We build tightening stations for axle and gearbox lines, and our customers want electric tools where the bolts sit close together. I need an offset fixtured electric nutrunner spindle: no handle, it bolts to a plate on a feed slide, and the output sits to one side of the motor. It tightens 30 to 150 N m, runs down at 380 r/min and should last a million bolts. The square is half inch to ISO 1174-2 and carries a 0.5 kg socket. It stands 137 mm in front of the mounting face, gives way by 50 mm, and pushes on the bolt with 15 to 45 N. It has to take a 150 N sideways knock. We log torque and angle for every bolt, and gearbox friction mustn't colour the torque.

The plates already exist: a 36 H7 hole and three clearance holes for M8 screws on a 57.5 mm circle, one at the top and one 40 degrees to each side. Tools stand 51 mm apart side by side and 40 mm apart back to back. From 300 mm behind the mounting face, the slide's beam needs 50 mm between the back-to-back tools. Keep it under 800 mm long with the cable outlet facing forward, and under 9.5 kg so one fitter can swap it. The cable plug has an M30 x 1 coupling ring. The cabinet gives 325 V at up to 20 A, 12 V and RS-485. The outlet must turn at least 300 degrees around the tool and stay put when someone pulls the cable with 150 N. Expect oil mist.

We'll make about 300 a year, and I'd like to stay near 4,000 euros each to build. We're a machine shop that cuts its own gears, but we have no gear grinder, and I won't pay for tooling above 5,000 euros.

**Design reasoning**

## What the plates and the bolt dictate

The 51 mm pitch limits the body to 50 mm wide, so torque has to come from length. Back to back at 40 mm, nothing in front may reach more than 20 mm below the output axis. The beam's 50 mm gap puts the motor's underside at least 5 mm above that axis. For a 50 mm motor, the offset is then at least 25 + 5 = 30 mm.

The load cases are 150 N m at the square, 150 N sideways on the extended square, and 150 N on the cable outlet.

## Ratio and motor

Two planetary stages of 1 + 60/15 = 5 and an offset gear of 20/16 = 1.25 give 31.25 to 1. At 85 % efficiency the motor needs 150 / (31.25 × 0.85) = 5.65 N m, and it turns at 380 × 31.25 = 11,875 r/min. A frameless servo motor of 44 x 120 mm gives 5.7 N m at 20 A and runs to 12,000 r/min. The margin is thin at both ends.

## Crossing from motor to output

| Option | Result |
|---|---|
| Direct 16:20 pair at 30 mm offset | The module is 60/36 = 1.67, so the wheel's tip radius is 16.7 + 1.7 = 18.3 mm. That leaves 1.7 mm for clearance, wall and the gap between tools |
| Direct equal pair at 30 mm | Fits, but loses the 1.25. The motor needs 7.1 N m and the planets carry a quarter more |
| One 14-tooth idler | Takes the whole 150 / 0.0125 = 12 kN: about 2,500 MPa on the flanks |
| **Two idlers side by side** | At an estimated 65 % on the harder loaded one: about 2,020 MPa |

The flank stress is highest where the idler meets the input gear: 425·√(F/(b·d)·(u+1)/u), with b = 37, d = 17.5 and u = 16/14. I allow 2,400 MPa, since only a bolt's last turn takes full torque. Two idlers win, at the price of an extra gear and its bearings.

They also settle the offset. At 30 mm these gears would push the idlers' tips out to 24.5 of the 25 mm half width. At 33 mm the idlers sit 12.2 mm off centre, and the steel case keeps 1.9 mm of wall beside their cavities. The underside is a V on an 18 mm radius, so neighbours can close in.

The idlers are crowned 0.025 mm per flank, so the teeth still bear in their middle when the shafts bend. Each gear runs in full complement drawn-cup needle bearings directly on ground journals. There is no room for inner rings, and leaving them out saves money.

## Two planetary stages in one ring gear

Both stages have three 22-tooth planets of module 0.6 on an 11.4 mm orbit. The second carrier passes 150 / 1.25 = 120 N m, so each pin takes 120 / (3 × 0.0114) = 3.5 kN before losses. An overhung 6 mm pin would see 3,500 × 10.1 / 21.2 = 1,670 MPa. Held at both ends it sees about 420 MPa, so this carrier is a cage. The first stage has a fifth of the load and can have overhung pins on a plain disc.

## Reading torque at the bolt

Motor current is the cheap measure, but it includes the gear losses. I put strain gauges on a shaft after the gears. Its 15 mm neck sees 16 × 150,000 / (π × 15³) = 226 MPa. A rotary transformer and an angle encoder carry the signals out without contact. A floating hexagon coupling joins the shaft to the output gear.

## The sprung square

The 22 mm shaft slides on a 40-tooth spline in a sleeve. Its spring lies inside it. In an upright tool the 0.75 kg of shaft and socket adds or takes away 7.5 N, so a spring of 20 to 40 N would push with as little as 12.5 or as much as 47.5 N. The bore is therefore 75 mm deep and takes a softer one, 230 mm long when free: 50 coils of 1.1 mm wire give 0.23 N/mm, so 24 N fully out and 36 N fully in. A 150 N knock on the extended square loads the bronze guide bush with about 750 N, or 750 / (22 × 15) = 2.3 MPa. The spline passes 600 N on to the sleeve, whose own bush takes 600 × 68 / 23 = 1.8 kN, or 3.4 MPa.

## An outlet that turns and stays put

A fixed outlet can't clear every neighbour, so there are two swivel axes, with the wires through the middle. Separate clamps would need two screws and more room. One nut on a central spindle pulls the whole stack together instead.

At 8 N m it clamps with about 6.3 kN. Friction of 0.15 on the faces then holds 6,300 × 0.15 × (15.2 + 10.4) = 24 N m about the upper axis. The pull needs 150 × 0.088 = 13 N m. About the tool's axis the same force acts on the cap's neck inside and out, for at least 6,300 × 0.15 × (14 + 21) = 33 N m against 16. Pins limit both axes so that the wires can't be wound up.

## What each piece is made of

At 300 a year and with the tooling limit, nearly everything is cut from bar or plate. Only the two swivel heads have shapes worth casting.

| Pieces | Material | Process |
|---|---|---|
| Front piece, front housing, offset cover and housing, ring gear | 42CrMo4 | milled and bored; ring gear broached |
| Shafts, nose, spline sleeve, coupling, carriers, thrust sleeve, lock spindle, nuts | 42CrMo4 | turned; splines hobbed or broached; loaded ones hardened |
| Offset gears, suns, planets | 16MnCr5 | hobbed, case hardened; journals and bores ground |
| Motor flange, brackets, motor housing, rear cap, shroud | aluminium 6061-T6 | turned, milled |
| Yellow sleeve | aluminium 7075-T6 | turned |
| Swivel heads | aluminium A356 | investment cast, milled |
| Sensor box, lid, duct covers | aluminium 6061-T6 | milled |
| Tray; end washers | S235; spring steel | laser cut |
| Gaskets | card, NBR | laser cut |
| Bushes; lock washer; winding liner | phosphor bronze; stainless 303; phenolic | turned |
| Travel spring; window; boards | spring steel; acrylic; FR4 | coiled; milled; etched |

With no gear grinder, the offset gears' flanks stay as hobbed and hardened. The mass limit decides the split: steel where gears and bearings load thin walls, aluminium from the motor flange back. A steel motor housing alone would add about 0.4 kg.

Bearings, needle cages, seals, pins, rings, screws, motor, resolver and connectors are bought.

## Wires and boards

Three phases, earth and a bus cable run from the M30 x 1 jack past the lock spindle into loops in the rear cap. The swivels take up 16 mm of wire. The loops hold 25 mm for each phase and 90 mm for the earth, which therefore goes taut last. A duct on top holds the signal board, and a box over the transducer holds its amplifier. The two plugs in that box are of different series and can't be swapped.

## Building and servicing it

1. Fill the offset housing with bearings and gears, and close it over its gasket.
2. Load both planetary stages into the ring gear from behind, and pull it to the case with two M6 tie bolts.
3. Add the motor flange, then the finished motor, held by three radial set screws.
4. Bolt on the transducer module. Then fit the front piece, spring, shaft and nose. Steady the spring by hand while the shaft squeezes it from 230 to 125 mm.
5. Plug in the motor, then fit the cap, boards, duct and swivel.

The nose unscrews to reach the shaft and spring. Two nipples grease the front bush and the gear case.

## Check against the brief

- **150 N m:** to be tested. The motor has 1 % in hand at an assumed 85 %.
- **380 r/min:** met on the motor's rating, with 1 % in hand: 11,875 of 12,000 r/min.
- **A million bolts:** to be tested. With uneven contact I estimate 2,240 MPa on the unground flanks. The two meshes push one idler outward with about 2.1 times its tooth load. It gives way, so it's the one that carries only 35 %: 2.1 × 4.2 = 8.8 kN, or 4.4 kN per bearing. That leaves an estimated static safety of about 2.5, where 3 is usual. If the test shows that this is too little, the idlers need longer cups and the case must grow with them.
- **Square, 137 mm projection, 50 mm travel:** met, with a 12.7 mm square, its tip at 137 mm and stops 50 mm apart.
- **Push of 15 to 45 N:** met with the tool level, 24 to 36 N. With the tool upright it's met on paper: at least 24 - 7.5 = 16.5 N if the square points up, and at most 36 + 7.5 = 43.5 N if it points down. That leaves 1.5 N for the spring's tolerance and the wiper's drag, so upright tools can't be released until the push and the spring's life have been tested.
- **150 N sideways:** met, 3.4 MPa at most on the bushes, where phosphor bronze takes about 40 in slow sliding.
- **Torque and angle at the bolt:** measured after the gears; accuracy to be tested. The transducer's rings must be made to drawing.
- **Plate holes:** met, with a 36 g6 pilot and the screws within 0.3 mm of their places; the M8 screws must be longer by the plate's thickness.
- **51 and 40 mm spacing:** met, with 50 mm width; back to back, two tools would touch at 36 mm.
- **Beam gap of 50 mm:** met, 40 + 2 × 8 = 56 mm.
- **800 mm, 9.5 kg:** met, 710 mm and about 8.3 kg.
- **Cable plug and supply:** thread and ratings met, with M30 x 1 and power contacts for 630 V and 30 A. The contact layout is open until the buyer gives that of the plug.
- **Outlet turns 300 degrees:** met, 343, for a tool with free sides; a neighbour at 51 mm blocks the sideways positions, and one back to back those below. Tools set that close don't reach 300 degrees, so the buyer must say whether the free positions are enough.
- **150 N cable pull:** met on paper, 24 N m against 13.
- **Oil mist:** to be tested. Both boards lie behind gaskets; the front and middle duct covers, which hold only cable, have none.
- **4,000 euros:** not costed. Unground flanks, drawn-cup bearings and bar stock serve it.
- **Tooling up to 5,000 euros:** not shown. The swivel heads' casting dies and the broaches for ring gear and splines must be priced before any are ordered.

design.py (build123d, millimetres) builds the pieces and their assembly, and ends with product, the parts list, where each made piece names the folder of its shop programs. Its other words: bodies: what moves as one, the first standing still; joins: how the copies of a body hold; joints: a tree, each at 0 in the pose drawn; stops: copies that meet at the end of a range; couples: gears, screws, belts and cables; springs: their two ends; cables: drawn only; order: each copy with the way it comes from, and how far; show: about six seconds of the product at work; stands: false if it is held, hung or bolted down; mounted: what a wall, door or bench holds; planet: wheels on a carrier; yearly: how many are made in a year; spec: the ratings, loads, sizes and flows of such a product; drives: what moves each axis; tools: tool points with their payload. Part 1 of 3:

FILE: design.py
"""Offset fixtured electric nutrunner spindle, 30 to 150 N m.

The tool lies along y with its mounting face at y = 0 and its square drive toward -y. Pieces that sit on the output or
the motor axis are built along their own z, seen from behind, with their own y up.
"""

import math
from collections import namedtuple

from build123d import *


Gear = namedtuple("Gear", "module teeth shift backlash inner", defaults=[False])
Series = namedtuple("Series", "pitch ends length height")


def polar(radius, angle):
    return radius * math.cos(math.radians(angle)), radius * math.sin(math.radians(angle))


def tip_d(gear):
    """Diameter of a gear's blank, or of the bore that inner teeth are broached in."""
    return gear.module * (gear.teeth + 2 * gear.shift + (-1.8 if gear.inner else 2))


def length_of(steps):
    return sum(step[1] for step in steps)


# ---------------------------------------------------------------- axes and stations
OUTPUT_Z = 18
OFFSET = 33
MOTOR_Z = OUTPUT_Z + OFFSET
TRAVEL = 50
Y_TIP, Y_NOSE, Y_FRONT, Y_COVER, Y_CASE, Y_RING = -137, -64, 16, 118.5, 148, 207
Y_FLANGE, Y_BRACKET, Y_TUBE, Y_CAP, Y_SWIVEL = 265, 296, 304, 476, 532
Y_CROSS, LEAN = 548, 10  # swivel axis B crosses the motor axis here and leans back

# ---------------------------------------------------------------- body sections
WIDTH = 50
VEE_R, VEE_ANGLE = 18, 30  # the underside lets neighbouring spindles close in
FRONT_R, FRONT_FLAT = 36.5, 34.5
GEAR_R, KEEL_ANGLE = 32.5, 42
DECK, DECK_W, SLOT_W = 25.7, 24, 19  # the face above the motor axis that carries the duct
CAP_FLANK = 36.5
PRESS, HARD_PRESS = 0.02, 0.03  # by which the seat of a bought part is smaller than the part
K5 = 0.005  # by which a motor bearing's seat on the shaft is over size
DOWEL_D, DOWEL_L, DOWEL_DEPTH = 5, 12, 6.5
DOWEL_TIGHT, DOWEL_FREE = DOWEL_D - HARD_PRESS, DOWEL_D + 0.02
CLEAR = {2.5: 2.9, 3: 3.4, 4: 4.5, 6: 6.6, 8: 9}
LEAD_IN = 0.5
LIP_PRESS, RIM_PRESS = 0.4, 0.5  # by which a rubber lip is smaller than its shaft, and a rubber rim larger than its seat
MOUNTING_TAP, MODULE_TAP, CASE_TAP, RING_TAP = (8, 17), (8, 13.5), (4, 10.5), (6, 10)  # thread, depth
BOX_TAP, DUCT_TAP, TRAY_TAP, EARTH_TAP, HEAD_TAP, CAP_TAP = (2.5, 5.5), (2.5, 5), (3, 6), (3, 5.2), (3, 6), (3, 6.2)
SUNK_HEAD = 6.72  # ISO 10642, M3
PITCH = {2.5: 0.45, 3: 0.5, 4: 0.7, 5: 0.8, 6: 1, 8: 1.25}

# ---------------------------------------------------------------- gearing, 5 x 5 x 1.25
SUN, PLANET, RING = Gear(0.6, 15, 0.5, 0.02), Gear(0.6, 22, 0, 0.03), Gear(0.6, 60, 0, 0.03, True)
SUN_SOCKET = SUN._replace(backlash=0.05, inner=True)
PINION, IDLER_TEETH, WHEEL = Gear(1.25, 16, 0.15, 0.05), Gear(1.25, 14, 0.35, 0.05), Gear(1.25, 20, 0.1, 0.05)  # the flanks stay as hobbed and hardened
SUN_RELIEF, PINION_RELIEF, WHEEL_RELIEF = 0.02, 0.02, 0.015  # off each flank at the end that takes the torque, as much as the gear winds up
IDLER_CROWN = 0.025  # off each flank at both ends, so that the teeth still bear in their middle when the shafts bend
SUN_CASE, PLANET_CASE, OFFSET_CASE = 0.12, 0.2, 0.4  # carburised depth; a ground journal keeps 0.3 under its needles
SPLINE, SPLINE_SOCKET = Gear(0.6, 40, 0, 0.04), Gear(0.6, 40, 0, 0.04, True)
ORBIT = RING.module * (RING.teeth - PLANET.teeth) / 2
PLANET_ANGLES = (90, 210, 330)
STAGE_RATIO = 1 + RING.teeth / SUN.teeth
TO_INPUT, TO_OUTPUT = 19.33, 21.8  # working centre distances at which the two idlers mesh in step, so that they share the load
IDLER_ANGLE = math.degrees(math.asin((TO_OUTPUT**2 + OFFSET**2 - TO_INPUT**2) / (2 * TO_OUTPUT * OFFSET)))
IDLER_ANGLES = IDLER_ANGLE, 180 - IDLER_ANGLE
IDLERS_AT, INPUT_AT = [polar(TO_OUTPUT, angle) for angle in IDLER_ANGLES], (0, OFFSET)
FACE, THRUST_T, END_PLAY, GASKET_T = 37, 1, 0.1, 0.5
GEAR_PLAY = 0.15  # at each end of the offset gears; the screws take 0.05 of it as they squeeze the gasket
Y_TEETH = Y_CASE - GASKET_T + THRUST_T + GEAR_PLAY

# Turned pieces are lists of steps from front to rear: (diameter, length, front chamfer, rear chamfer).
# A pair of diameters is a taper, and a bore of 0 is solid.


def journalled(gear, root, front, rear):
    """An offset gear between two journals (diameter, length, chamfer), each with a cone at its root."""
    (d0, length0, chamfer0), (d1, length1, chamfer1) = front, rear
    return [(d0, length0 - root, chamfer0, 0), ((d0, d0 + 2 * root), root), (tip_d(gear), FACE, 0.4, 0.4), ((d1 + 2 * root, d1), root), (d1, length1 - root, 0, chamfer1)]


# ---------------------------------------------------------------- slide
SQUARE, SQUARE_L, SQUARE_RUN_OUT = 12.7, 17, 1.5  # ISO 1174-2, half inch
SOCKET_PIN_D, SOCKET_PIN_AT, CENTRE_D = 3.6, 7.5, 3
SHAFT_D, SPLINE_L, SPRING_ROOM = 21.97, 20, 75
SHAFT = [((12, 17), 1.8), (17, 16.2), ((17, 19), 1), (SHAFT_D, 78, 1, 0), (tip_d(SPLINE), SPLINE_L, 0.4, 0.4)]
SHAFT_BORE = [(0, length_of(SHAFT) - SPRING_ROOM - 2.25), ((0, 12.5), 2.25), (12.5, SPRING_ROOM, 0, 0.5)]  # the spring seats on the drill's cone
Y_SHAFT_END = Y_TIP + length_of(SHAFT)
SPRING_D, SPRING_WIRE, SPRING_COILS, SPRING_FREE = 12, 1.1, 50, 230  # 24 to 36 N, soft enough for upright tools too
SPRING_L = SPRING_ROOM + TRAVEL
PILOT_D, PILOT_L, NOSE_THREAD = 36, 15, 33  # 36 g6 pilot for the fixture plate; M33 x 1
WIPER_D, WIPER_L, GUIDE_D, GUIDE_L = 28, 4, 26, 15
BUSH_PRESS = 0.07  # a bush's bore closes by most of this, and still has 0.04 of play
NOSE = [(35.5, -Y_NOSE - PILOT_L, 0.8, 0), (31.6, 2), (NOSE_THREAD, 7.5, 0, 0.6)]
NOSE_BORE = [(WIPER_D, WIPER_L, 0.3, 0), (23, 1), (GUIDE_D, GUIDE_L, 0, 0.5), (29.6, 38.5, 0, 0.2)]
GUIDE_BUSH, GUIDE_BUSH_BORE = [(GUIDE_D + BUSH_PRESS, GUIDE_L, 0.5, 0.3)], [(22.07, GUIDE_L, 0.3, 0.5)]
SLEEVE_L, Y_SLEEVE, Y_CROSS_PIN, CROSS_PIN_D = 89, -43, 40, 4
SLEEVE = [(28.95, SLEEVE_L, 0.5, 0.5)]
SLEEVE_BORE = [(26, 1.7, 0.4, 0), (26.8, 1.3), (tip_d(SPLINE_SOCKET), SLEEVE_L - 3, 0, 0.5)]  # the snap ring goes in past the shaft

# ---------------------------------------------------------------- front piece and transducer
BOLTS = [(-18.3, 22.2), (18.3, 22.2), (0, 28.8)]  # M8 on a 57.5 circle, as delivered; a fixture plate takes screws longer by its thickness
NIPPLE_R, NIPPLE_ANGLE, NIPPLE_D, NIPPLE_L, GREASE_W, GREASE_DEPTH, GREASE_END = 32.7, 70, 5, 6, 3, 2, 14
NIPPLE_AT, NIPPLE_SEAT, NIPPLE_WAY, FRONT_DOWEL = polar(NIPPLE_R, NIPPLE_ANGLE), NIPPLE_D - HARD_PRESS, 2.5, (-11, 29.5)
BORE_D, BUSH_L, BUSH_IN = 32, 18, 10
FRONT_PIECE = [(PILOT_D - 0.02, PILOT_L, 0.2, 0), (2 * FRONT_R, Y_FRONT)]
FRONT_PIECE_BORE = [(NOSE_THREAD, 10), (33.4, 2), (29.6, 9), (BORE_D, BUSH_IN, 0, 0.4)]
CENTRING_BUSH = [(BORE_D + BUSH_PRESS, BUSH_IN, 0.4, 0), (BORE_D - 0.05, BUSH_L - BUSH_IN, 0, 0.4)]
CENTRING_BUSH_BORE = [(29.05, BUSH_L, 0.4, 0.3)]
FRONT_L = Y_COVER - Y_FRONT
Y_BEARING_1, Y_BEARING_2, BEARING_W, SHOULDER_L = 47, 94, 7, 4
Y_SENSOR = Y_BEARING_1 + BEARING_W + SHOULDER_L
FRONT_BORE = [(BORE_D, Y_SENSOR - SHOULDER_L - Y_FRONT, 0.5, 0), (29, SHOULDER_L), (BORE_D, Y_COVER - Y_SENSOR, 0, 0.5)]
Y_POCKET, POCKET_L, POCKET_WALL, POCKET_FLOOR, POCKET_R = 70, 40, 11.5, 15, 4.5
SPOT_D, SPOT_L = 13.4, 4  # back spot-face for the heads in the pockets
NUT_D, NUT_L, NUT_STEP, NUT_STEP_AT = 13, 8, 2.2, -2.2  # the step lies on the pocket's corner and keeps the nut from turning
NUT_SEAT_D, NUT_SPIGOT_L = 10, 5  # pressed in, so that the nut stays while its bolt is out
NUT = [(NUT_SEAT_D + 0.04, NUT_SPIGOT_L, 0.3, 0), (NUT_D, NUT_L, 0, 0.6)]
Y_TORQUE_SHAFT, GUIDE_PIN_L, HEAD_L = -6, 36, 16
NECK_D, Y_GAUGE, HEX, HEX_L = 15, 64, 15, 11.5
TORQUE_SHAFT = [(9, GUIDE_PIN_L, 1.2, 0), (tip_d(SPLINE), HEAD_L, 0.4, 0.4), (22.2, 1), (20.01, BEARING_W), ((20, NECK_D), 2.5), (NECK_D, 17),
                ((NECK_D, 20), 2.5), (20.01, 25), (19, 1.3), (20, 1.7, 0, 0.4), (17, HEX_L, 0, 0.6)]  # the sensor rotor is bonded behind the neck only
Y_COUPLING, COUPLING_L, HEX_PLAY = Y_TORQUE_SHAFT + length_of(TORQUE_SHAFT) - HEX_L, 23.5, 0.12  # it floats by 0.5
COUPLING, COUPLING_BORE = [(23, COUPLING_L, 0.5, 0.5)], [(15.3, COUPLING_L, 0.8, 0.8)]
LEAD_AT, LEAD_D = (4, 81), 7  # the transducer's lead, plug and all, rises into the sensor box here
GROOVE_AT, GROOVE_D, GROOVE_L, STATOR_KEY_L = (-LEAD_AT[0], 17), 6, 40, 5  # takes that lead and the stator's key as the stator slides in
GAUGE_L, GAUGE_ARC, GAUGE_ANGLES, SOLDER_WINDOW = 8, 70, (90, 270), (12, 7)  # the gauges are wired through windows in the sensor rotor

# ---------------------------------------------------------------- offset gear
COVER_L, CASE_L = Y_CASE - GASKET_T - Y_COVER, Y_RING - Y_CASE
COVER_SPIGOT_L, RING_SPIGOT_D, RING_SPIGOT_L, SPIGOT_PLAY = 5, 38, 2, 0.05
CAVITY_L = FACE + 2 * (THRUST_T + GEAR_PLAY) - GASKET_T
CAVITY = [((0, 0), 28.4), *((at, 21.8) for at in IDLERS_AT), (INPUT_AT, 24.8), ((0, IDLERS_AT[0][1]), 12)]  # the four gears and the room between them
OUTPUT_NEEDLES, IDLER_NEEDLES, INPUT_NEEDLES, REAR_NEEDLES = (17, 23, 12), (12, 16, 10), (12, 18, 12), (16, 22, 12)  # bore, outside, width
OUTPUT_WAY_D, INPUT_WAY_D, SEAT_ROOM, SEAT_LEAD = 18, 17.5, 0.4, 0.3
IDLER_SEAT_L, WASHER_SEAT_D = IDLER_NEEDLES[2] + SEAT_ROOM + THRUST_T, 14.25  # an idler's washers lie behind its bearings
SEAL_L, Y_SEAL, COUPLING_ROOM_D, COUPLING_ROOM_L = 3, 132.2, 24, 15  # the shaft seal lies at the bottom of the output's front seat
IDLER_SEATS = [(at, IDLER_NEEDLES[1] - PRESS, IDLER_NEEDLES[2] + SEAT_ROOM) for at in IDLERS_AT]  # centre, diameter, depth
HOUSING_SEATS = [((0, 0), OUTPUT_NEEDLES[1] - PRESS, OUTPUT_NEEDLES[2] + SEAT_ROOM), *IDLER_SEATS]
COVER_SEATS = [((0, 0), OUTPUT_NEEDLES[1] - PRESS, Y_COVER + COVER_L - Y_SEAL), *IDLER_SEATS, (INPUT_AT, INPUT_NEEDLES[1] - PRESS, INPUT_NEEDLES[2] + SEAT_ROOM)]
REAR_SEAT_D, REAR_BOSS_D, REAR_BOSS_L = REAR_NEEDLES[1] - PRESS, 27, 3.6  # the input's rear bearing lies behind the idlers', with metal all round it
TIE_BOLTS, TIE_HEAD_D, TIE_HEAD_L = [(-18.7, 15.2), (18.7, 15.2)], 10.5, 6.2  # from the motor axis
CASE_SCREWS, CASE_HEAD_D, CASE_HEAD_L = [(-17.4, 4.3), (17.4, 4.3)], 7.5, 18.5  # with the tie bolts they press the gasket evenly
CASE_DOWELS, RING_DOWELS = [(-18.5, 36), (18.5, 36)], [(-11, 21), (11, 21)]
CASE_NIPPLE_AT = 21
Y_OUTPUT_GEAR, Y_IDLER, Y_INPUT_GEAR = 116, Y_TEETH - IDLER_SEAT_L, 136
OUTPUT_HEX_L, INPUT_HEX, Y_INPUT_HEX, INPUT_HEX_L, SUN_PILOT_D, SUN_PILOT_L = 12, 14, 211, 10.8, 5, 8
PILOT_BUSH = (SUN_PILOT_D, 7, SUN_PILOT_L)
OUTPUT_D, IDLER_D, INPUT_D, INPUT_REAR_D = (bore - PRESS for bore, _, _ in (OUTPUT_NEEDLES, IDLER_NEEDLES, INPUT_NEEDLES, REAR_NEEDLES))  # the cups close by as much
OUTPUT_GEAR = [(16.9, OUTPUT_HEX_L, 0.6, 0), *journalled(WHEEL, 0.5, (OUTPUT_D, Y_TEETH - Y_OUTPUT_GEAR - OUTPUT_HEX_L, 0), (OUTPUT_D, 13, 0.5))]
IDLER = journalled(IDLER_TEETH, 0.9, (IDLER_D, IDLER_SEAT_L, 0.5), (IDLER_D, IDLER_SEAT_L, 0.5))
INPUT_GEAR = [*journalled(PINION, 0.5, (INPUT_D, Y_TEETH - Y_INPUT_GEAR, 0.5), (INPUT_REAR_D, Y_INPUT_HEX - Y_TEETH - FACE, 0)), (15.9, INPUT_HEX_L, 0, 0.6)]
PILOT_SEAT_D = PILOT_BUSH[1] - 0.04
INPUT_GEAR_BORE = [(0, length_of(INPUT_GEAR) - SUN_PILOT_L - 1.75), ((0, PILOT_SEAT_D), 1.25), (PILOT_SEAT_D, SUN_PILOT_L + 0.5, 0, 0.3)]

# ---------------------------------------------------------------- planetary gear
RING_L, END_WASHER_T, LOCK_RING_T, LOCK_RING_AT = Y_FLANGE - Y_RING, 0.8, 1.5, 3.8
RING_LAND = LOCK_RING_AT + END_WASHER_T
RING_BORE = [(RING_SPIGOT_D, 2.2, 0.4, 0), (39.2, 1.6), (RING_SPIGOT_D, END_WASHER_T), (tip_d(RING), RING_L - 2 * RING_LAND),
             (RING_SPIGOT_D, END_WASHER_T), (39.2, 1.6), (RING_SPIGOT_D, 2.2, 0, 0.4)]
END_WASHER_D, END_WASHER_BORE = 37.7, 17
PIN_D, PIN_2_L, PIN_1_L, PUNCH_D = 6, 32, 14, 4  # a pin stands on a shoulder, with a hole for a punch under it
PLANET_BORE = 9.01  # G6; on an h5 pin the needles have 0.005 to 0.023 of play
Y_CARRIER_2, Y_PLANETS_2, Y_CARRIER_1, Y_PLANETS_1 = 211.8, 222.1, 245.4, 252.1
PLANET_2_L, PLANET_1_L, CARRIER_2_L, CARRIER_1_L = 20, 8, 33.4, 6.6
PIN_1_SEAT = 5.8
WINDOW_W, WINDOW_R, WINDOW_FLOOR = 18.6, 2.1, 3
WINDOW_AT, WINDOW_L = Y_PLANETS_2 + PLANET_2_L / 2 - Y_CARRIER_2, PLANET_2_L + 2 * END_PLAY
CARRIER_2, CARRIER_2_BORE = [(33.5, CARRIER_2_L, 0.5, 0.5)], [(INPUT_HEX + 0.2, CARRIER_2_L, 0.4, 0.3)]
CARRIER_1, CARRIER_1_BORE = [(33.5, CARRIER_1_L, 0.5, 0.5)], [(tip_d(SUN_SOCKET), CARRIER_1_L, 0.4, 0.3)]
Y_SUN_2, Y_SUN_1, Y_SUN_PIN, SUN_PIN_D, SUN_PIN_L = 214, 252.5, 290, 3, 10
SUN_2 = [(SUN_PILOT_D - 0.06, SUN_PILOT_L, 0.5, 0), (tip_d(SUN), 30, 0.3, 0.3)]
SUN_1 = [(tip_d(SUN), 10, 0.3, 0.3), (7.6, 19.5), (10, 2), (8.02, 12, 0, 0.6)]

# ---------------------------------------------------------------- motor
FLANGE_T, FLANGE_L = 5, Y_BRACKET - Y_FLANGE
FLANGE_SCREW_R, FLANGE_ANGLES, FLANGE_POCKET_W = 24.5, (45, 135, 270), 10.6
FLANGE_SCREWS = [polar(FLANGE_SCREW_R, angle) for angle in FLANGE_ANGLES]
PLUG_D, PLUG_L, STATOR_D, STACK_L, WINDING_L, Y_STACK = 34, 19, 44, 120, 12, 330
FLANGE = [(RING_SPIGOT_D - SPIGOT_PLAY, RING_SPIGOT_L, 0.5, 0), (2 * GEAR_R, FLANGE_T), (WIDTH, FLANGE_L - FLANGE_T)]
FLANGE_BORE = [(30, 13, 0.3, 0), (PLUG_D, PLUG_L + 1, 0, 0.8)]
RADIAL_ANGLES, Y_SET_SCREWS, DIMPLE_D, DIMPLE_R, Y_TUBE_SCREWS, TUBE_HEAD_R = (90, 245, 295), 286, 5.2, 16, 310, 24.7
BRACKET_T, BLANK_D, Y_FOOT_SCREW = Y_TUBE - Y_BRACKET, 58, 300
LINER_L = WINDING_L + 2  # the front end winding has 1.5 of laminate round it and 2 of air before it
LINER, LINER_BORE = [(STATOR_D - 0.1, LINER_L, 0.3, 0.3)], [(40.9, LINER_L, 0.3, 0.3)]
FRONT_BRACKET = [(PLUG_D - SPIGOT_PLAY, PLUG_L, 0.8, 0), (BLANK_D, BRACKET_T), (STATOR_D - SPIGOT_PLAY, Y_STACK - LINER_L - Y_TUBE, 0, 0.4)]
FRONT_BRACKET_BORE = [(22, PLUG_L, 0.5, 0), (28.01, BRACKET_T), (29.4, 1.3), (28.01, 2.7, 0, 0.5), (32, 8)]  # the bearing slides in and has a DIN 472 circlip
SKIRT_D, SKIRT_L, SKIRT_HOLE, Y_REAR_BRACKET = 47, 14, 4, 470
TUBE_L = Y_CAP + SKIRT_L - Y_TUBE
TUBE, TUBE_BORE = [(WIDTH, Y_CAP - Y_TUBE), (SKIRT_D - SPIGOT_PLAY, SKIRT_L, 0, 0.4)], [(STATOR_D, TUBE_L, 0.5, 0.4)]
RESOLVER_D, RESOLVER_L, Y_RESOLVER = 26.5, 16, 484
REAR_BRACKET = [(STATOR_D - SPIGOT_PLAY, 20, 0.8, 0), (46.8, 2), (30, 8, 0, 0.4)]
REAR_BRACKET_BORE = [(26.01, 9, 0.5, 0), (20, 5), (RESOLVER_D, RESOLVER_L, 0, 0.4)]  # the bearing floats against the wave spring as the motor warms
THERMISTOR_AT, WIRE_D = (18, 0), 4.5
MOTOR_PLUG_AT, MOTOR_PLUG_SLOT, MOTOR_PLUG_L, MOTOR_PLUG_NOSE, POLE_PITCH = (0, -17.9), (13.5, 5.5), 12, 7, 3.8
Y_EARTH, EARTH_R, EARTH_SEAT_D, LUG_T, LUG_L, LUG_AXIS = 485.5, 23.1, 8, 0.8, 8.5, 2.2  # a bare seat on top of the housing's skirt
CAP_SCREW_ANGLES, Y_CAP_SCREWS, CAP_HEAD_R = (52, 128), 482, 24.9
Y_ROTOR_SHAFT = 284
ROTOR_SHAFT = [(11.8, 12, 0.5, 0), (12 + K5, 8), (15, 20, 0.3, 0), (19, 6, 0.5, 0.3), (16, STACK_L, 0, 0.5), (13, 20, 0, 0.3), (10 + K5, 9, 0, 0.4), (8, 5), (6, RESOLVER_L, 0, 0.4)]
ROTOR_SHAFT_BORE = [(8, 14, 0.5, 0), (0, length_of(ROTOR_SHAFT) - 14)]

# ---------------------------------------------------------------- rear cap and swivel
CAP_L, NECK_OD, NECK_BORE, NECK_L, CAP_WALL = Y_SWIVEL - Y_CAP, 42, 28, 6, 8
CAP = [(BLANK_D, CAP_L), (NECK_OD - 0.06, 1.5), (39.6, 2), (NECK_OD - 0.06, 2.5, 0, 0.4)]
CAP_BORE = [(SKIRT_D, SKIRT_L + 2, 0.4, 0), (44, CAP_L - CAP_WALL - SKIRT_L - 2), (NECK_BORE, CAP_WALL + NECK_L, 0.5, 0.3)]
Y_WIRE_WAY, WIRE_WAY_L, WIRE_WAY_W, Y_TAIL_SCREW = 501, 40, 10, 527.5  # the way also opens onto the earth screw
STOP_PIN_D, STOP_PIN_L, STOP_PIN_IN, STOP_R, STOP_TIP_R, COLLAR_D, COLLAR_L = 3, 10, 6, 20, 21.2, 36, 5
RANGE_A, RANGE_B = round(180 - math.degrees(math.asin(STOP_PIN_D / STOP_R)), 1), 186  # each way
Y_THRUST_SLEEVE = Y_SWIVEL - CAP_WALL - COLLAR_L
EAR_L, EAR_TOP, EAR_HOLE = 13, -6, Location((0, 0, Y_CROSS - Y_THRUST_SLEEVE), (LEAN - 90, 0, 0))
THRUST_SLEEVE = [(COLLAR_D, COLLAR_L, 0.3, 0), (NECK_BORE - 0.06, CAP_WALL + NECK_L + END_PLAY), (26.6, 1.6), (NECK_BORE - 0.06, 14.3, 0, 0.5)]
THRUST_SLEEVE_BORE = [(22, 22.2, 0.8, 0), (0, 12.8)]
S_YELLOW, S_HEAD_2, S_JACK, S_TOP, S_EAR, S_STUD = 26, 42, 56, 62, -14, -20  # along axis B
RIB_W, RIB_TOP, RIB_FRONT, DOG_HOLE = 10, -14.5, -7.8, 6  # the lock spindle's dog enters this rib: it keys the first head to the thrust sleeve and keeps it on
HEAD_FRONT, HEAD_STRAIGHT, HEAD_REAR, HEAD_WALL, HEAD_SEAT_L = Y_SWIVEL + 0.1 - Y_CROSS, 8, 22, 4.5, 7
BARREL_D, SWIVEL_D, SWIVEL_L, WAY_D, HEAD_LEAD, CAST_R = 32, 29, 4, 19, 0.7, 0.8
SWIVEL_SPIGOT = [(SWIVEL_D - 0.06, SWIVEL_L, 0, 0.5)]
YELLOW_L = S_HEAD_2 - S_YELLOW
YELLOW, YELLOW_SEAT = [((32.8, 33.6), YELLOW_L)], [(SWIVEL_D, 1.25, 0.6, 0), (30.5, 1.5), (SWIVEL_D, 1.45)]
YELLOW_BORE = [*YELLOW_SEAT, (WAY_D, YELLOW_L - 2 * length_of(YELLOW_SEAT), 0.3, 0.3), *YELLOW_SEAT[:0:-1], (SWIVEL_D, 1.25, 0, 0.6)]
LIMIT_PIN_D, LIMIT_PIN_L, LIMIT_R, TRACK_W, TRACK_DEPTH = 3, 14, 11.9, 3.3, 3.4
TRACK_ANGLE = RANGE_B / 2 - math.degrees((TRACK_W - LIMIT_PIN_D) / 2 / LIMIT_R)
JACK_D, JACK_FACE, JACK_THREAD, JACK_THREAD_L, PASSAGE_D, PASSAGE_AT = 35, 30.5, 28, 9.5, 15, 9.7  # M28 x 1
CROWN_D, CROWN_T, CROWN_HOLE, RELIEF, HARNESS_BUSH_L = 27.4, 3.5, 14, 17.5, 12
CROWN_LEAD_L, CROWN_LEAD_ANGLE, CROWN_LEAD_R = 0.9, 20, 0.3  # the crown seal's lead-in and its rounded edges, to ISO 3601-2
CROWN_MOUTH = CROWN_HOLE + 2 * CROWN_LEAD_L * math.tan(math.radians(CROWN_LEAD_ANGLE))
SHROUD_THREAD_L, SHROUD_BREAK = 6.5, 0.2
SHROUD = [(JACK_THREAD, 5, 0.6, 0), (26.6, 1.5), (JACK_D, 15.5, SHROUD_BREAK, SHROUD_BREAK), (34.2, 0.8), (JACK_D, 41.2, SHROUD_BREAK, 0.3)]
INSERT_D, INSERT_L, INSERT_FACE = 24, 16, 58  # the insert is wired in the open; the shroud's lip then clamps it on its spacer
INSERT_SEAL, INSERT_SEAL_L, INSERT_SEAL_ROOM_D = (21, 1.5), 1.2, 25.2  # the ring lies round the insert's collar and bulges into a recess behind the lip
JACK_FLOOR, CABLE_THREAD, CABLE_THREAD_L = JACK_FACE - JACK_THREAD_L, 30, 4.7  # M30 x 1 for the coupling ring of the tool cable's plug
SHROUD_BORE = [(INSERT_D + 0.05, SHROUD_THREAD_L + INSERT_FACE - JACK_FACE, 0.5, 0), (INSERT_SEAL_ROOM_D, INSERT_SEAL_L), (21.4, 1), (30.4, 1.5),
               (CABLE_THREAD, CABLE_THREAD_L, 0, 0.2), (32.4, 21.6, 0, 0.3)]
INSERT_SCREW_AT, INSERT_SCREW_ANGLE, INSERT_SCREW_L, INSERT_DIMPLE = 51, 180, 6, 0.8  # keeps the insert from turning
HEAD_EARTH_AT = (6.5, 3.5)  # on the jack's floor
STUD_D, STUD_L, STUD_THREADS, STUD_HEX, STUD_HEX_L, STUD_SLEEVE_L = 8, 81, (9, 7.5), 7, 6, 50
STUD = [(DOG_HOLE - 0.3, 6.5, 0.5, 0), (STUD_D, 65.5, 0.8, 0.3), (6, 9, 0, 0.6)]
CROWN_SEAL_W, HUB_D, HUB_L, HUB_HEX, HUB_HEX_L = 1.5, 11, 11.5, STUD_HEX + 0.1, 5.5  # the washer's hub sits on the spindle's hexagon, so that no head can turn the nut
CROWN_PILOT_D = CROWN_HOLE - 0.1  # the lands on both sides of the seal keep it below the lead-in
LOCK_WASHER = [(HUB_D, HUB_L, 0.5, 0), (CROWN_PILOT_D, CROWN_T - CROWN_SEAL_W - CROWN_LEAD_L, 0.3, 0), (12.4, CROWN_SEAL_W), (CROWN_PILOT_D, CROWN_LEAD_L), (27, 1), ((27, 12), 1.5)]
LOCK_WASHER_BORE = [(HUB_HEX + 0.1, HUB_HEX_L, 0.5, 0), (8.25, length_of(LOCK_WASHER) - HUB_HEX_L)]
S_NUT, LOCK_NUT_HEX, LOCK_NUT_HEAD, LOCK_NUT_NECK = S_TOP + 2.5, 10, 5.5, 10.5
LOCK_NUT_TAP, LOCK_NUT_KEY, LOCK_NUT_KEY_L = (6, 9), 5, 3  # blind, so that no way leads past the seals
LOCK_NUT = [(8, LOCK_NUT_NECK, 0.3, 0), (11, LOCK_NUT_HEAD, 0, 0.4)]

# ---------------------------------------------------------------- sensor box and duct
CROWN_R, EDGE_R, SMALL_HEAD_D = 32, 2.5, 5.3
RUBBER_T, RUBBER_FITTED = 0.5, 0.4  # the gaskets under box lid and rear cover
BOX_Z, Y_BOX, BOX_L, BOX_H, BOX_FLOOR, LID_H = OUTPUT_Z + FRONT_FLAT, 40.3, 50.4, 13.6, 4, 5.5
LID_Z = BOX_Z + BOX_H + RUBBER_FITTED
BOX_ROOM_W, BOX_ROOM_L, BOX_ROOM_AT = 19.2, 39, 25.7
BOX_SCREWS, LID_SEAT = [(x, y) for x in (-9, 9) for y in (3, 47.3)], 1.6
BOX_PLUG_AT, BOX_PLUG_D, BOX_PLUG_HEAD, BOX_PLUG_SEAT = 7.5, 8, 10.6, 1  # M8 x 1
OUTLET_AT, NOTCH_W, NOTCH_TOP = (-2.5, 8.8), 6, 12
BOARD_T, BOARD_CORNER, SPACER_L = 1.6, 1, 3
Y_SENSOR_BOARD, SENSOR_BOARD, SENSOR_BOARD_HOLES = 48, (18, 27), [(-5.3, 3.7), (5.3, 3.7)]
DECK_Z, TRAY_T, DUCT_TOP, DUCT_CEILING = MOTOR_Z + DECK, 3, 96.4, 92
TRAY_Z = DECK_Z + TRAY_T
REAR_COVER_Z = TRAY_Z + RUBBER_FITTED
Y_DUCT, Y_REAR_COVER, DUCT_W, DROP_L, TONGUE_L = 91, 349, 18.5, 27.3, 6
DUCT_WALL, CHANNEL_W, BOSS_D, CHANNEL_R = 2, 19.6, 6, 3.1
Y_BRIDGE, CABLE_Z, BULKHEAD_T = 262, 85.5, 4  # the front cover is solid where it bridges the motor flange, and the rear cover is shut in front
TRAY_WAYS, CLIP_AT, CLIP_REACH, CLIP_T = [(489, 16), (512.5, 17)], (2.2, 500.5), 4.8, 2  # ways (middle, length) for earth lug and wires; the bus cable's clip
SHOULDER_R = 1.5  # where the duct widens
DUCT_SCREW_X, COVER_SCREW_X = 7, 9.5
Y_DUCT_SCREWS, Y_MIDDLE_SCREWS, Y_REAR_SCREWS, Y_SLOPE_SCREWS = 128, 327, 368, 506
DUCT_SEAT_Z, COVER_SEAT_Z, SLOPE_SEAT_Z = 92.7, 92.2, 89.2
Y_SLOPE, SLOPE, Y_CHANNEL_END, TAIL_ROOM_W, TAIL_CEILING, Y_TAIL_ROOM = 490, 9, 496, 13, 89, 522
Y_WINDOW, WINDOW, WINDOW_T, WINDOW_LEDGE, WINDOW_PLAY = 434, (20, 12), 3, 2, 0.08
Y_SIGNAL_BOARD, SIGNAL_BOARD, SIGNAL_BOARD_HOLES = 385, (18.6, 98), [(5, 14), (-5, 84)]
SH, SUR = Series(1, 3, 4.25, 2.9), Series(0.8, 3, 2.7, 1.75)  # JST side entry sockets; neither takes the other's plug


# ================================================================ sketches that several pieces share
def corners(steps, start=0, bore=False):
    """The corners (radius, z) of a stepped shaft or bore."""
    points, z, way = [], start, 1 if bore else -1
    for d, length, *chamfers in steps:
        r0, r1 = (v / 2 for v in (d if isinstance(d, tuple) else (d, d)))
        c0, c1 = chamfers or (0, 0)
        for point in (r0 + way * c0, z), (r0, z + c0), (r1, z + length - c1), (r1 + way * c1, z + length):
            if not points or math.dist(point, points[-1]) > 1e-6:
                points.append(point)
        z += length
    return points


def half_section(outside, inside=None, start=0):
    with BuildSketch(Plane.XZ) as section:
        with BuildLine():
            Polyline(corners(outside, start) + corners(inside or [(0, length_of(outside))], start, True)[::-1], close=True)
        make_face()
    return section.sketch


def gap_flank(gear, count):
    """Points (radius, angle) up one side of a tooth gap; the gap's middle is at angle 0."""
    m, z, shift, backlash, inner = gear
    pitch, pressure = m * z / 2, math.radians(20)
    base = pitch * math.cos(pressure)
    low = pitch + m * (shift - (0.95 if inner else 1.25))
    high = pitch + m * (shift + (1.25 if inner else 1.05))
    half = (math.pi / 2 + 2 * shift * math.tan(pressure) + (backlash if inner else -backlash) / m) / z + math.tan(pressure) - pressure
    radii = [max(low, base) + (high - max(low, base)) * (k / (count - 1)) ** 1.5 for k in range(count)]
    teeth = [(r, math.degrees(half - math.tan(a := math.acos(base / r)) + a)) for r in radii]
    teeth = [(low, teeth[0][1])] * (low < base) + teeth
    return teeth if inner else [(r, 180 / z - angle) for r, angle in teeth]


def tooth_gaps(gear):
    """All the gaps of a spur gear or spline. Outer teeth have a tooth on +x, inner teeth a gap."""
    flank = gap_flank(gear, 3)
    left, right = ([polar(r, side * angle) for r, angle in flank] for side in (1, -1))
    opening = (flank[0][0] - 0.3, 0) if gear.inner else (flank[-1][0] + 0.3, 0)
    mouth, floor = (0, -1) if gear.inner else (-1, 0)
    with BuildSketch() as gap:
        with BuildLine():
            for side in left, right:
                ThreePointArc(side[-3:])
                if len(side) > 3:
                    Line(side[:2])
            Line(left[floor], right[floor])
            Polyline(left[mouth], opening, right[mouth])
        make_face()
    first = 0 if gear.inner else 180 / gear.teeth
    return [gap.face().rotate(Axis.Z, first + 360 * k / gear.teeth) for k in range(gear.teeth)]


def hexagon(across_flats, turn=0):
    with BuildSketch() as section:
        RegularPolygon(across_flats / 2, 6, major_radius=False, rotation=turn)
    return section.sketch


def round_less(d, section):
    """What is milled off a round to leave a section."""
    with BuildSketch() as waste:
        Circle(d / 2)
        add(section, mode=Mode.SUBTRACT)
    return waste.sketch


def vee_section(radius, centre):
    """A V below the output axis, two flats, and an arc of that radius about a centre above."""
    x, y = polar(VEE_R, -VEE_ANGLE)
    knee = y + (WIDTH / 2 - x) / math.tan(math.radians(VEE_ANGLE))
    shoulder = centre + math.sqrt(radius**2 - (WIDTH / 2) ** 2)
    with BuildSketch() as section:
        with BuildLine():
            ThreePointArc((-x, y), (0, -VEE_R), (x, y))
            ThreePointArc((WIDTH / 2, shoulder), (0, centre + radius), (-WIDTH / 2, shoulder))
            for side in 1, -1:
                Polyline((side * x, y), (side * WIDTH / 2, knee), (side * WIDTH / 2, shoulder))
        make_face()
    return section.sketch


def front_section():
    with BuildSketch() as section:
        add(vee_section(FRONT_R, 0))
        with Locations((0, FRONT_FLAT)):
            Rectangle(WIDTH, 5, align=(Align.CENTER, Align.MIN), mode=Mode.SUBTRACT)
    return section.sketch


def case_section():
    with BuildSketch() as section:
        add(vee_section(GEAR_R, OFFSET))
        with Locations((0, OFFSET + DECK)):
            Rectangle(SLOT_W, 10, align=(Align.CENTER, Align.MIN), mode=Mode.SUBTRACT)
    return section.sketch


def gear_section():
    """Flats and an arc above the motor axis; the motor's round below it, with a keel for the third screw."""
    half = WIDTH / 2
    x, y = polar(half, -KEEL_ANGLE)
    with BuildSketch() as section:
        Circle(half)
        Rectangle(WIDTH, GEAR_R + 1, align=(Align.CENTER, Align.MIN))
        Polygon((0, 0), (-x, y), (0, -half / math.sin(math.radians(KEEL_ANGLE))), (x, y), align=None)
        Circle(GEAR_R, mode=Mode.INTERSECT)
        with Locations((0, DECK)):
            Rectangle(SLOT_W, 10, align=(Align.CENTER, Align.MIN), mode=Mode.SUBTRACT)
    return section.sketch


def foot_section():
    with BuildSketch() as section:
        Circle(WIDTH / 2)
        Rectangle(DECK_W, DECK, align=(Align.CENTER, Align.MIN))
        fillet(section.vertices().group_by(Axis.Y)[-2], 2.1)
    return section.sketch


def cap_section():
    x, y = polar(WIDTH / 2, CAP_FLANK)
    with BuildSketch() as section:
        with BuildLine():
            ThreePointArc((-x, y), (0, -WIDTH / 2), (x, y))
            Polyline((x, y), (DECK_W / 2, DECK), (-DECK_W / 2, DECK), (-x, y))
        make_face()
    return section.sketch


def cavity_section():
    with BuildSketch() as section:
        for centre, d in CAVITY:
            with Locations(centre):
                Circle(d / 2)
    return section.sketch


def flange_pockets():
    with BuildSketch() as section:
        for angle in FLANGE_ANGLES:
            with Locations(polar(FLANGE_SCREW_R + 5, angle)):
                SlotCenterToCenter(10, FLANGE_POCKET_W, rotation=angle)
    return section.sketch


def crown_section(width, bottom, top):
    """A cover's section across y: upright sides, an arched top and rounded edges."""
    side = top - CROWN_R + math.sqrt(CROWN_R**2 - (width / 2) ** 2)
    with BuildSketch(Plane.XZ) as section:
        with BuildLine():
            Polyline((-width / 2, side), (-width / 2, bottom), (width / 2, bottom), (width / 2, side))
            ThreePointArc((width / 2, side), (0, top), (-width / 2, side))
        make_face()
        fillet(section.vertices().group_by(Axis.Y)[-1], EDGE_R)
    return section.sketch


def channel(width, y0, y1, bosses=(), corner=CHANNEL_R):
    """The hollow under a cover, seen from above, less the bosses (x, y) that its screws pass through."""
    with BuildSketch() as section:
        with Locations((0, (y0 + y1) / 2)):
            Rectangle(width, y1 - y0)
        for x, y in bosses:
            with Locations((x, y)):
                Circle(BOSS_D / 2, mode=Mode.SUBTRACT)
        fillet([v for v in section.vertices() if abs(abs(v.X) - width / 2) < 1e-6], corner)
    return section.sketch


def stop_track():
    """Half the swing of axis B: the arc that the yellow sleeve's pin runs in."""
    with BuildSketch() as section:
        with BuildLine(mode=Mode.PRIVATE) as arc:
            CenterArc((0, 0), LIMIT_R, 90 - TRACK_ANGLE, 2 * TRACK_ANGLE)
        SlotArc(arc.edge(), TRACK_W)
    return section.sketch


def radial(angle, radius, z):
    """A place on a round piece, with its z pointing outward."""
    return Plane((*polar(radius, angle), z), x_dir=(0, 0, 1), z_dir=(*polar(1, angle), 0)).location


def facing(z, way, points):
    """Places on a piece's front (-1) or rear (1) face, with their z pointing out of it."""
    return [Location((x, y, z), (0 if way > 0 else 180, 0, 0)) for x, y in points]


def above(points):
    """Points given from the motor axis, seen from the output axis."""
    return [(x, y + OFFSET) for x, y in points]


def pair(x, y):
    return [(-x, y), (x, y)]


def tapped(d, depth):
    """A blind tapped hole, with the drilled run-out under the thread."""
    Hole(d / 2, depth)
    Hole((d - PITCH[d]) / 2, depth + 1.6 * PITCH[d])


def dowel_holes(tight=(), free=()):
    for d, places in (DOWEL_TIGHT, tight), (DOWEL_FREE, free):
        for place in places:
            with Locations(place):
                Hole(d / 2, DOWEL_DEPTH)


def countersink():
    """The seat of an M3 countersunk screw whose head ends at z = 0, as an 8 mm, 90 degree cutter leaves it."""
    with BuildPart() as seat:
        revolve(half_section([(CLEAR[3], 6), ((CLEAR[3], 8), 4 - CLEAR[3] / 2), (8, 5)], start=(CLEAR[3] - SUNK_HEAD) / 2 - 6), Axis.Z)
    return seat.part


def turned(outside, inside=None, start=0):
    with BuildPart() as piece:
        revolve(half_section(outside, inside, start), Axis.Z)
    return piece.part


def cut_teeth(gear, z0, z1):
    extrude([gap.moved(Pos(0, 0, z0)) for gap in tooth_gaps(gear)], z1 - z0, dir=(0, 0, 1), mode=Mode.SUBTRACT)


def cut_section(section, z0, z1):
    extrude(section.moved(Pos(0, 0, z0)), z1 - z0, dir=(0, 0, 1), mode=Mode.SUBTRACT)


# ================================================================ slide
def make_sliding_shaft():
    with BuildPart() as flats:
        with Locations((SQUARE / 2, 0, SQUARE_L)):
            Box(10, 30, SQUARE_L + 1, align=(Align.MIN, Align.CENTER, Align.MAX))
        fillet(flats.edges().filter_by(Axis.Y).group_by(Axis.Z)[-1].sort_by(Axis.X)[0], SQUARE_RUN_OUT)
    with BuildPart() as piece:
        revolve(half_section(SHAFT, SHAFT_BORE), Axis.Z)
        with PolarLocations(0, 4):
            add(flats.part, mode=Mode.SUBTRACT)
        Cone(CENTRE_D / 2, 0, CENTRE_D / 2 / math.tan(math.radians(30)), align=(Align.CENTER, Align.CENTER, Align.MIN), mode=Mode.SUBTRACT)
        with Locations(radial(0, SQUARE / 2, SOCKET_PIN_AT)):
            Hole(SOCKET_PIN_D / 2)
        cut_teeth(SPLINE, length_of(SHAFT) - SPLINE_L, length_of(SHAFT))
    return piece.part


def make_nose():
    return turned(NOSE, NOSE_BORE)


def make_guide_bush():
    return turned(GUIDE_BUSH, GUIDE_BUSH_BORE)


def make_travel_spring():
    return turned([(SPRING_D, SPRING_L)], [(SPRING_D - 2 * SPRING_WIRE, SPRING_L)])


def make_spline_sleeve():
    with BuildPart() as piece:
        revolve(half_section(SLEEVE, SLEEVE_BORE), Axis.Z)
        cut_teeth(SPLINE_SOCKET, 0, SLEEVE_L)
        with Locations(radial(0, 0, Y_CROSS_PIN - Y_SLEEVE)):
            Hole(CROSS_PIN_D / 2)
    return piece.part


# ================================================================ front piece and transducer
def grease_groove():
    with BuildSketch() as section:
        with Locations(polar((NIPPLE_R + GREASE_END) / 2, NIPPLE_ANGLE)):
            SlotCenterToCenter(NIPPLE_R - GREASE_END, GREASE_W, rotation=NIPPLE_ANGLE)
    return section.sketch


def make_front_piece():
    with BuildPart() as piece:
        extrude(vee_section(FRONT_R, 0), Y_FRONT, dir=(0, 0, 1))
        revolve(half_section(FRONT_PIECE[:1], start=-PILOT_L), Axis.Z)
        revolve(half_section_of_bore(FRONT_PIECE_BORE, -PILOT_L), Axis.Z, mode=Mode.SUBTRACT)
        with Locations(facing(0, -1, BOLTS)):
            Hole(CLEAR[8] / 2)
        with Locations(facing(0, -1, [NIPPLE_AT])):
            CounterBoreHole(NIPPLE_WAY / 2, NIPPLE_SEAT / 2, NIPPLE_L)
        cut_section(grease_groove(), Y_FRONT - GREASE_DEPTH, Y_FRONT)  # leads the grease to the bush
        dowel_holes(free=facing(Y_FRONT, 1, [FRONT_DOWEL]))
    return piece.part


def half_section_of_bore(inside, start=0):
    points = corners(inside, start, True)
    with BuildSketch(Plane.XZ) as section:
        with BuildLine():
            Polyline((0, points[0][1]), *points, (0, points[-1][1]), close=True)
        make_face()
    return section.sketch


def make_centring_bush():
    with BuildPart() as piece:
        revolve(half_section(CENTRING_BUSH, CENTRING_BUSH_BORE), Axis.Z)
        with Locations(radial(NIPPLE_ANGLE, BORE_D / 2 + 1, BUSH_IN - GREASE_DEPTH)):
            Hole(GREASE_W / 2, 5)
    return piece.part

def make_front_housing():
    pocket_at, pocket_end = Y_POCKET + POCKET_L / 2 - Y_FRONT, Y_POCKET + POCKET_L - Y_FRONT
    with BuildPart() as piece:
        extrude(front_section(), FRONT_L, dir=(0, 0, 1))
        revolve(half_section_of_bore(FRONT_BORE), Axis.Z, mode=Mode.SUBTRACT)
        for side in 1, -1:
            with BuildSketch(Plane.YZ.offset(side * POCKET_WALL)):
                with Locations((POCKET_FLOOR + 15, pocket_at)):
                    RectangleRounded(30, POCKET_L, POCKET_R)
            extrude(amount=side * WIDTH / 2, mode=Mode.SUBTRACT)
        with Locations(facing(0, -1, BOLTS[:2])):
            Hole(CLEAR[8] / 2)
            Hole(NUT_SEAT_D / 2, Y_POCKET - Y_FRONT + POCKET_R)
        with Locations(facing(pocket_end - SPOT_L - 1, -1, BOLTS[:2])):
            Hole(SPOT_D / 2, SPOT_L + 1)
        with Locations(facing(0, -1, BOLTS[2:])):
            tapped(*MOUNTING_TAP)
        dowel_holes(tight=facing(0, -1, [FRONT_DOWEL]), free=facing(FRONT_L, 1, BOLTS[2:]))
        with Locations([Location((x, FRONT_FLAT, Y_BOX + y - Y_FRONT), (-90, 0, 0)) for x, y in BOX_SCREWS]):
            tapped(*BOX_TAP)
        with Locations(Location((-LEAD_AT[0], FRONT_FLAT, LEAD_AT[1] - Y_FRONT), (-90, 0, 0))):
            Hole(LEAD_D / 2, FRONT_FLAT - 10)
        with Locations(facing(FRONT_L, 1, [GROOVE_AT])):
            Hole(GROOVE_D / 2, GROOVE_L)
    return piece.part


def make_round_nut():
    with BuildPart() as piece:
        revolve(half_section(NUT, [(8, length_of(NUT))], -NUT_SPIGOT_L), Axis.Z)
        with BuildSketch():
            with Locations((0, NUT_STEP_AT)):
                Rectangle(NUT_D, NUT_D, align=(Align.CENTER, Align.MAX))
            Circle(NUT[0][0] / 2, mode=Mode.SUBTRACT)
        extrude(amount=NUT_STEP, mode=Mode.SUBTRACT)
    return piece.part


def make_torque_shaft():
    end = length_of(TORQUE_SHAFT)
    with BuildPart() as piece:
        revolve(half_section(TORQUE_SHAFT), Axis.Z)
        cut_teeth(SPLINE, GUIDE_PIN_L, GUIDE_PIN_L + HEAD_L)
        cut_section(round_less(20, hexagon(HEX)), end - HEX_L, end)
        with Locations(radial(0, 0, Y_CROSS_PIN - Y_TORQUE_SHAFT)):
            Hole(CROSS_PIN_D / 2)
    return piece.part


def make_coupling():
    with BuildPart() as piece:
        revolve(half_section(COUPLING, COUPLING_BORE), Axis.Z)
        cut_section(hexagon(HEX + HEX_PLAY), 0, COUPLING_L)
    return piece.part


# ================================================================ offset gear
def make_offset_cover():
    with BuildPart() as piece:
        extrude(case_section(), COVER_L, dir=(0, 0, 1))
        revolve(half_section([(BORE_D - SPIGOT_PLAY, COVER_SPIGOT_L, LEAD_IN, 0)], start=-COVER_SPIGOT_L), Axis.Z)
        Hole(OUTPUT_WAY_D / 2)
        with Locations(facing(-COVER_SPIGOT_L, -1, [(0, 0)])):
            CounterSinkHole(COUPLING_ROOM_D / 2, COUPLING_ROOM_D / 2 + LEAD_IN, COUPLING_ROOM_L, 90)
        for centre, d, depth in COVER_SEATS:
            with Locations(facing(COVER_L, 1, [centre])):
                CounterSinkHole(d / 2, d / 2 + SEAT_LEAD, depth, 90)
        with Locations(facing(COVER_L, 1, IDLERS_AT)):
            Hole(WASHER_SEAT_D / 2, IDLER_SEAT_L)
        with Locations(facing(0, -1, above(TIE_BOLTS))):
            CounterBoreHole(CLEAR[6] / 2, TIE_HEAD_D / 2, TIE_HEAD_L)
        with Locations(facing(COVER_L, 1, CASE_SCREWS)):
            tapped(*CASE_TAP)
        with Locations(facing(0, -1, BOLTS[:2])):
            tapped(*MODULE_TAP)
        dowel_holes(tight=facing(0, -1, BOLTS[2:]), free=facing(COVER_L, 1, CASE_DOWELS))
        with Locations([Location((x, OFFSET + DECK, z), (-90, 0, 0)) for x, z in pair(DUCT_SCREW_X, Y_DUCT_SCREWS - Y_COVER)]):
            tapped(*DUCT_TAP)
    return piece.part


def gasket_section():
    with BuildSketch() as section:
        add(case_section())
        add(cavity_section(), mode=Mode.SUBTRACT)
        for d, points in (CLEAR[6], above(TIE_BOLTS)), (CLEAR[4], CASE_SCREWS), (DOWEL_D + 0.3, CASE_DOWELS):
            with Locations(points):
                Circle(d / 2, mode=Mode.SUBTRACT)
    return section.sketch


def make_gasket():
    with BuildPart() as piece:
        extrude(gasket_section(), GASKET_T, dir=(0, 0, 1))
    return piece.part


def make_offset_housing():
    with BuildPart() as piece:
        extrude(case_section(), CASE_L, dir=(0, 0, 1))
        with Locations((*INPUT_AT, CASE_L)):
            add(turned([(RING_SPIGOT_D - SPIGOT_PLAY, RING_SPIGOT_L, 0, LEAD_IN), (REAR_BOSS_D, REAR_BOSS_L - RING_SPIGOT_L)]))
        cut_section(cavity_section(), 0, CAVITY_L)
        for centre, d, depth in HOUSING_SEATS:
            with Locations((*centre, CAVITY_L)):
                add(turned([((d + 2 * SEAT_LEAD, d), SEAT_LEAD), (d, depth - SEAT_LEAD)]), mode=Mode.SUBTRACT)
        with Locations(facing(CAVITY_L, -1, IDLERS_AT)):
            Hole(WASHER_SEAT_D / 2, IDLER_SEAT_L)
        with Locations(facing(CASE_L + REAR_BOSS_L, 1, [INPUT_AT])):
            CounterSinkHole(REAR_SEAT_D / 2, REAR_SEAT_D / 2 + SEAT_LEAD, REAR_NEEDLES[2], 90)
            Hole(INPUT_WAY_D / 2)
        with Locations(above(TIE_BOLTS)):
            Hole(CLEAR[6] / 2)
        with Locations(facing(CASE_L, 1, CASE_SCREWS)):
            CounterBoreHole(CLEAR[4] / 2, CASE_HEAD_D / 2, CASE_HEAD_L)
        dowel_holes(tight=facing(0, -1, CASE_DOWELS) + facing(CASE_L, 1, above(RING_DOWELS)))
        with Locations(Location((WIDTH / 2, OFFSET, CASE_NIPPLE_AT), (0, 90, 0))):
            CounterBoreHole(NIPPLE_WAY / 2, NIPPLE_SEAT / 2, NIPPLE_L, WIDTH / 2)
    return piece.part


def make_output_gear():
    with BuildPart() as piece:
        revolve(half_section(OUTPUT_GEAR), Axis.Z)
        cut_teeth(WHEEL, Y_TEETH - Y_OUTPUT_GEAR, Y_TEETH - Y_OUTPUT_GEAR + FACE)
        cut_section(round_less(20, hexagon(HEX)), 0, OUTPUT_HEX_L)
    return piece.part


def make_idler():
    with BuildPart() as piece:
        revolve(half_section(IDLER), Axis.Z)
        cut_teeth(IDLER_TEETH, IDLER_SEAT_L, IDLER_SEAT_L + FACE)
    return piece.part


def make_input_gear():
    end = length_of(INPUT_GEAR)
    with BuildPart() as piece:
        revolve(half_section(INPUT_GEAR, INPUT_GEAR_BORE), Axis.Z)
        cut_teeth(PINION, Y_TEETH - Y_INPUT_GEAR, Y_TEETH - Y_INPUT_GEAR + FACE)
        cut_section(round_less(20, hexagon(INPUT_HEX)), end - INPUT_HEX_L, end)
    return piece.part


# ================================================================ planetary gear
def make_ring_gear():
    with BuildPart() as piece:
        extrude(gear_section(), RING_L, dir=(0, 0, 1))
        revolve(half_section_of_bore(RING_BORE), Axis.Z, mode=Mode.SUBTRACT)
        cut_teeth(RING, RING_LAND, RING_L - RING_LAND)
        with Locations(facing(0, -1, TIE_BOLTS) + facing(RING_L, 1, FLANGE_SCREWS)):
            tapped(*RING_TAP)
        dowel_holes(free=facing(0, -1, RING_DOWELS))
    return piece.part


def end_washer_section():
    with BuildSketch() as section:
        Circle(END_WASHER_D / 2)
        Circle(END_WASHER_BORE / 2, mode=Mode.SUBTRACT)
    return section.sketch


def make_end_washer():
    with BuildPart() as piece:
        extrude(end_washer_section(), END_WASHER_T)
    return piece.part


def pin_seats(z, depth):
    with Locations([(*polar(ORBIT, angle), z) for angle in PLANET_ANGLES]):
        CounterBoreHole(PUNCH_D / 2, (PIN_D - HARD_PRESS) / 2, depth)


def make_second_carrier():
    with BuildPart() as piece:
        revolve(half_section(CARRIER_2, CARRIER_2_BORE), Axis.Z)
        with BuildSketch(*[Plane(radial(angle, WINDOW_FLOOR, WINDOW_AT)) for angle in PLANET_ANGLES]):
            RectangleRounded(WINDOW_L, WINDOW_W, WINDOW_R)
        extrude(amount=15, mode=Mode.SUBTRACT)
        cut_section(hexagon(INPUT_HEX + HEX_PLAY), 0, WINDOW_AT - WINDOW_L / 2)
        pin_seats(CARRIER_2_L, PIN_2_L)
    return piece.part


def make_first_carrier():
    with BuildPart() as piece:
        revolve(half_section(CARRIER_1, CARRIER_1_BORE), Axis.Z)
        cut_teeth(SUN_SOCKET, 0, CARRIER_1_L)  # takes the second sun, which a hob can't cut beside the disc
        pin_seats(CARRIER_1_L, PIN_1_SEAT)
    return piece.part


def planet_blank(width):
    return [(tip_d(PLANET), width, 0.3, 0.3)], [(PLANET_BORE, width, 0.3, 0.3)]


def planet(width):
    with BuildPart() as piece:
        revolve(half_section(*planet_blank(width)), Axis.Z)
        cut_teeth(PLANET, 0, width)
    return piece.part


def make_second_planet():
    return planet(PLANET_2_L)


def make_first_planet():
    return planet(PLANET_1_L)


def make_second_sun():
    with BuildPart() as piece:
        revolve(half_section(SUN_2), Axis.Z)
        cut_teeth(SUN, SUN_PILOT_L, length_of(SUN_2))
    return piece.part


def make_first_sun():
    with BuildPart() as piece:
        revolve(half_section(SUN_1), Axis.Z)
        cut_teeth(SUN, 0, SUN_1[0][1])
        with Locations(radial(0, 0, Y_SUN_PIN - Y_SUN_1)):
            Hole(SUN_PIN_D / 2)
    return piece.part


# ================================================================ motor
def make_motor_flange():
    with BuildPart() as piece:
        extrude(gear_section(), FLANGE_T, dir=(0, 0, 1))
        revolve(half_section([FLANGE[0], (WIDTH, FLANGE_L)], start=-RING_SPIGOT_L), Axis.Z)
        revolve(half_section_of_bore(FLANGE_BORE, -RING_SPIGOT_L), Axis.Z, mode=Mode.SUBTRACT)
        cut_section(flange_pockets(), FLANGE_T, FLANGE_L)
        with Locations(FLANGE_SCREWS):
            Hole(CLEAR[6] / 2)
        with Locations([radial(angle, WIDTH / 2 + 1, Y_SET_SCREWS - Y_FLANGE) for angle in RADIAL_ANGLES]):
            Hole(2.5, 12)
    return piece.part


def make_front_bracket():
    with BuildPart() as piece:
        revolve(half_section(FRONT_BRACKET, FRONT_BRACKET_BORE, -PLUG_L), Axis.Z)
        cut_section(round_less(BLANK_D + 2, foot_section()), 0, BRACKET_T)
        with Locations([radial(angle, DIMPLE_R + 2, Y_SET_SCREWS - Y_BRACKET) for angle in RADIAL_ANGLES]):
            Hole(DIMPLE_D / 2, 2)
        with Locations([radial(angle, STATOR_D / 2, Y_TUBE_SCREWS - Y_BRACKET) for angle in RADIAL_ANGLES]):
            Hole(1.5, 8)
        with Locations(radial(90, DECK, Y_FOOT_SCREW - Y_BRACKET)):
            tapped(*TRAY_TAP)
    return piece.part


def make_winding_liner():
    return turned(LINER, LINER_BORE)


def make_motor_housing():
    with BuildPart() as piece:
        revolve(half_section(TUBE, TUBE_BORE), Axis.Z)
        with Locations([radial(angle, TUBE_HEAD_R, Y_TUBE_SCREWS - Y_TUBE) for angle in RADIAL_ANGLES]):
            add(countersink(), mode=Mode.SUBTRACT)
        with Locations([radial(angle, WIDTH / 2, Y_CAP_SCREWS - Y_TUBE) for angle in CAP_SCREW_ANGLES]):
            Hole(SKIRT_HOLE / 2, 5)
        with Locations(radial(90, EARTH_R + 1, Y_EARTH - Y_TUBE)):
            CounterBoreHole(CLEAR[3] / 2, EARTH_SEAT_D / 2, 1, 5)
    return piece.part


def motor_plug_section(less=0):
    with BuildSketch() as section:
        with Locations(MOTOR_PLUG_AT):
            SlotOverall(*(size - less for size in MOTOR_PLUG_SLOT))
    return section.sketch
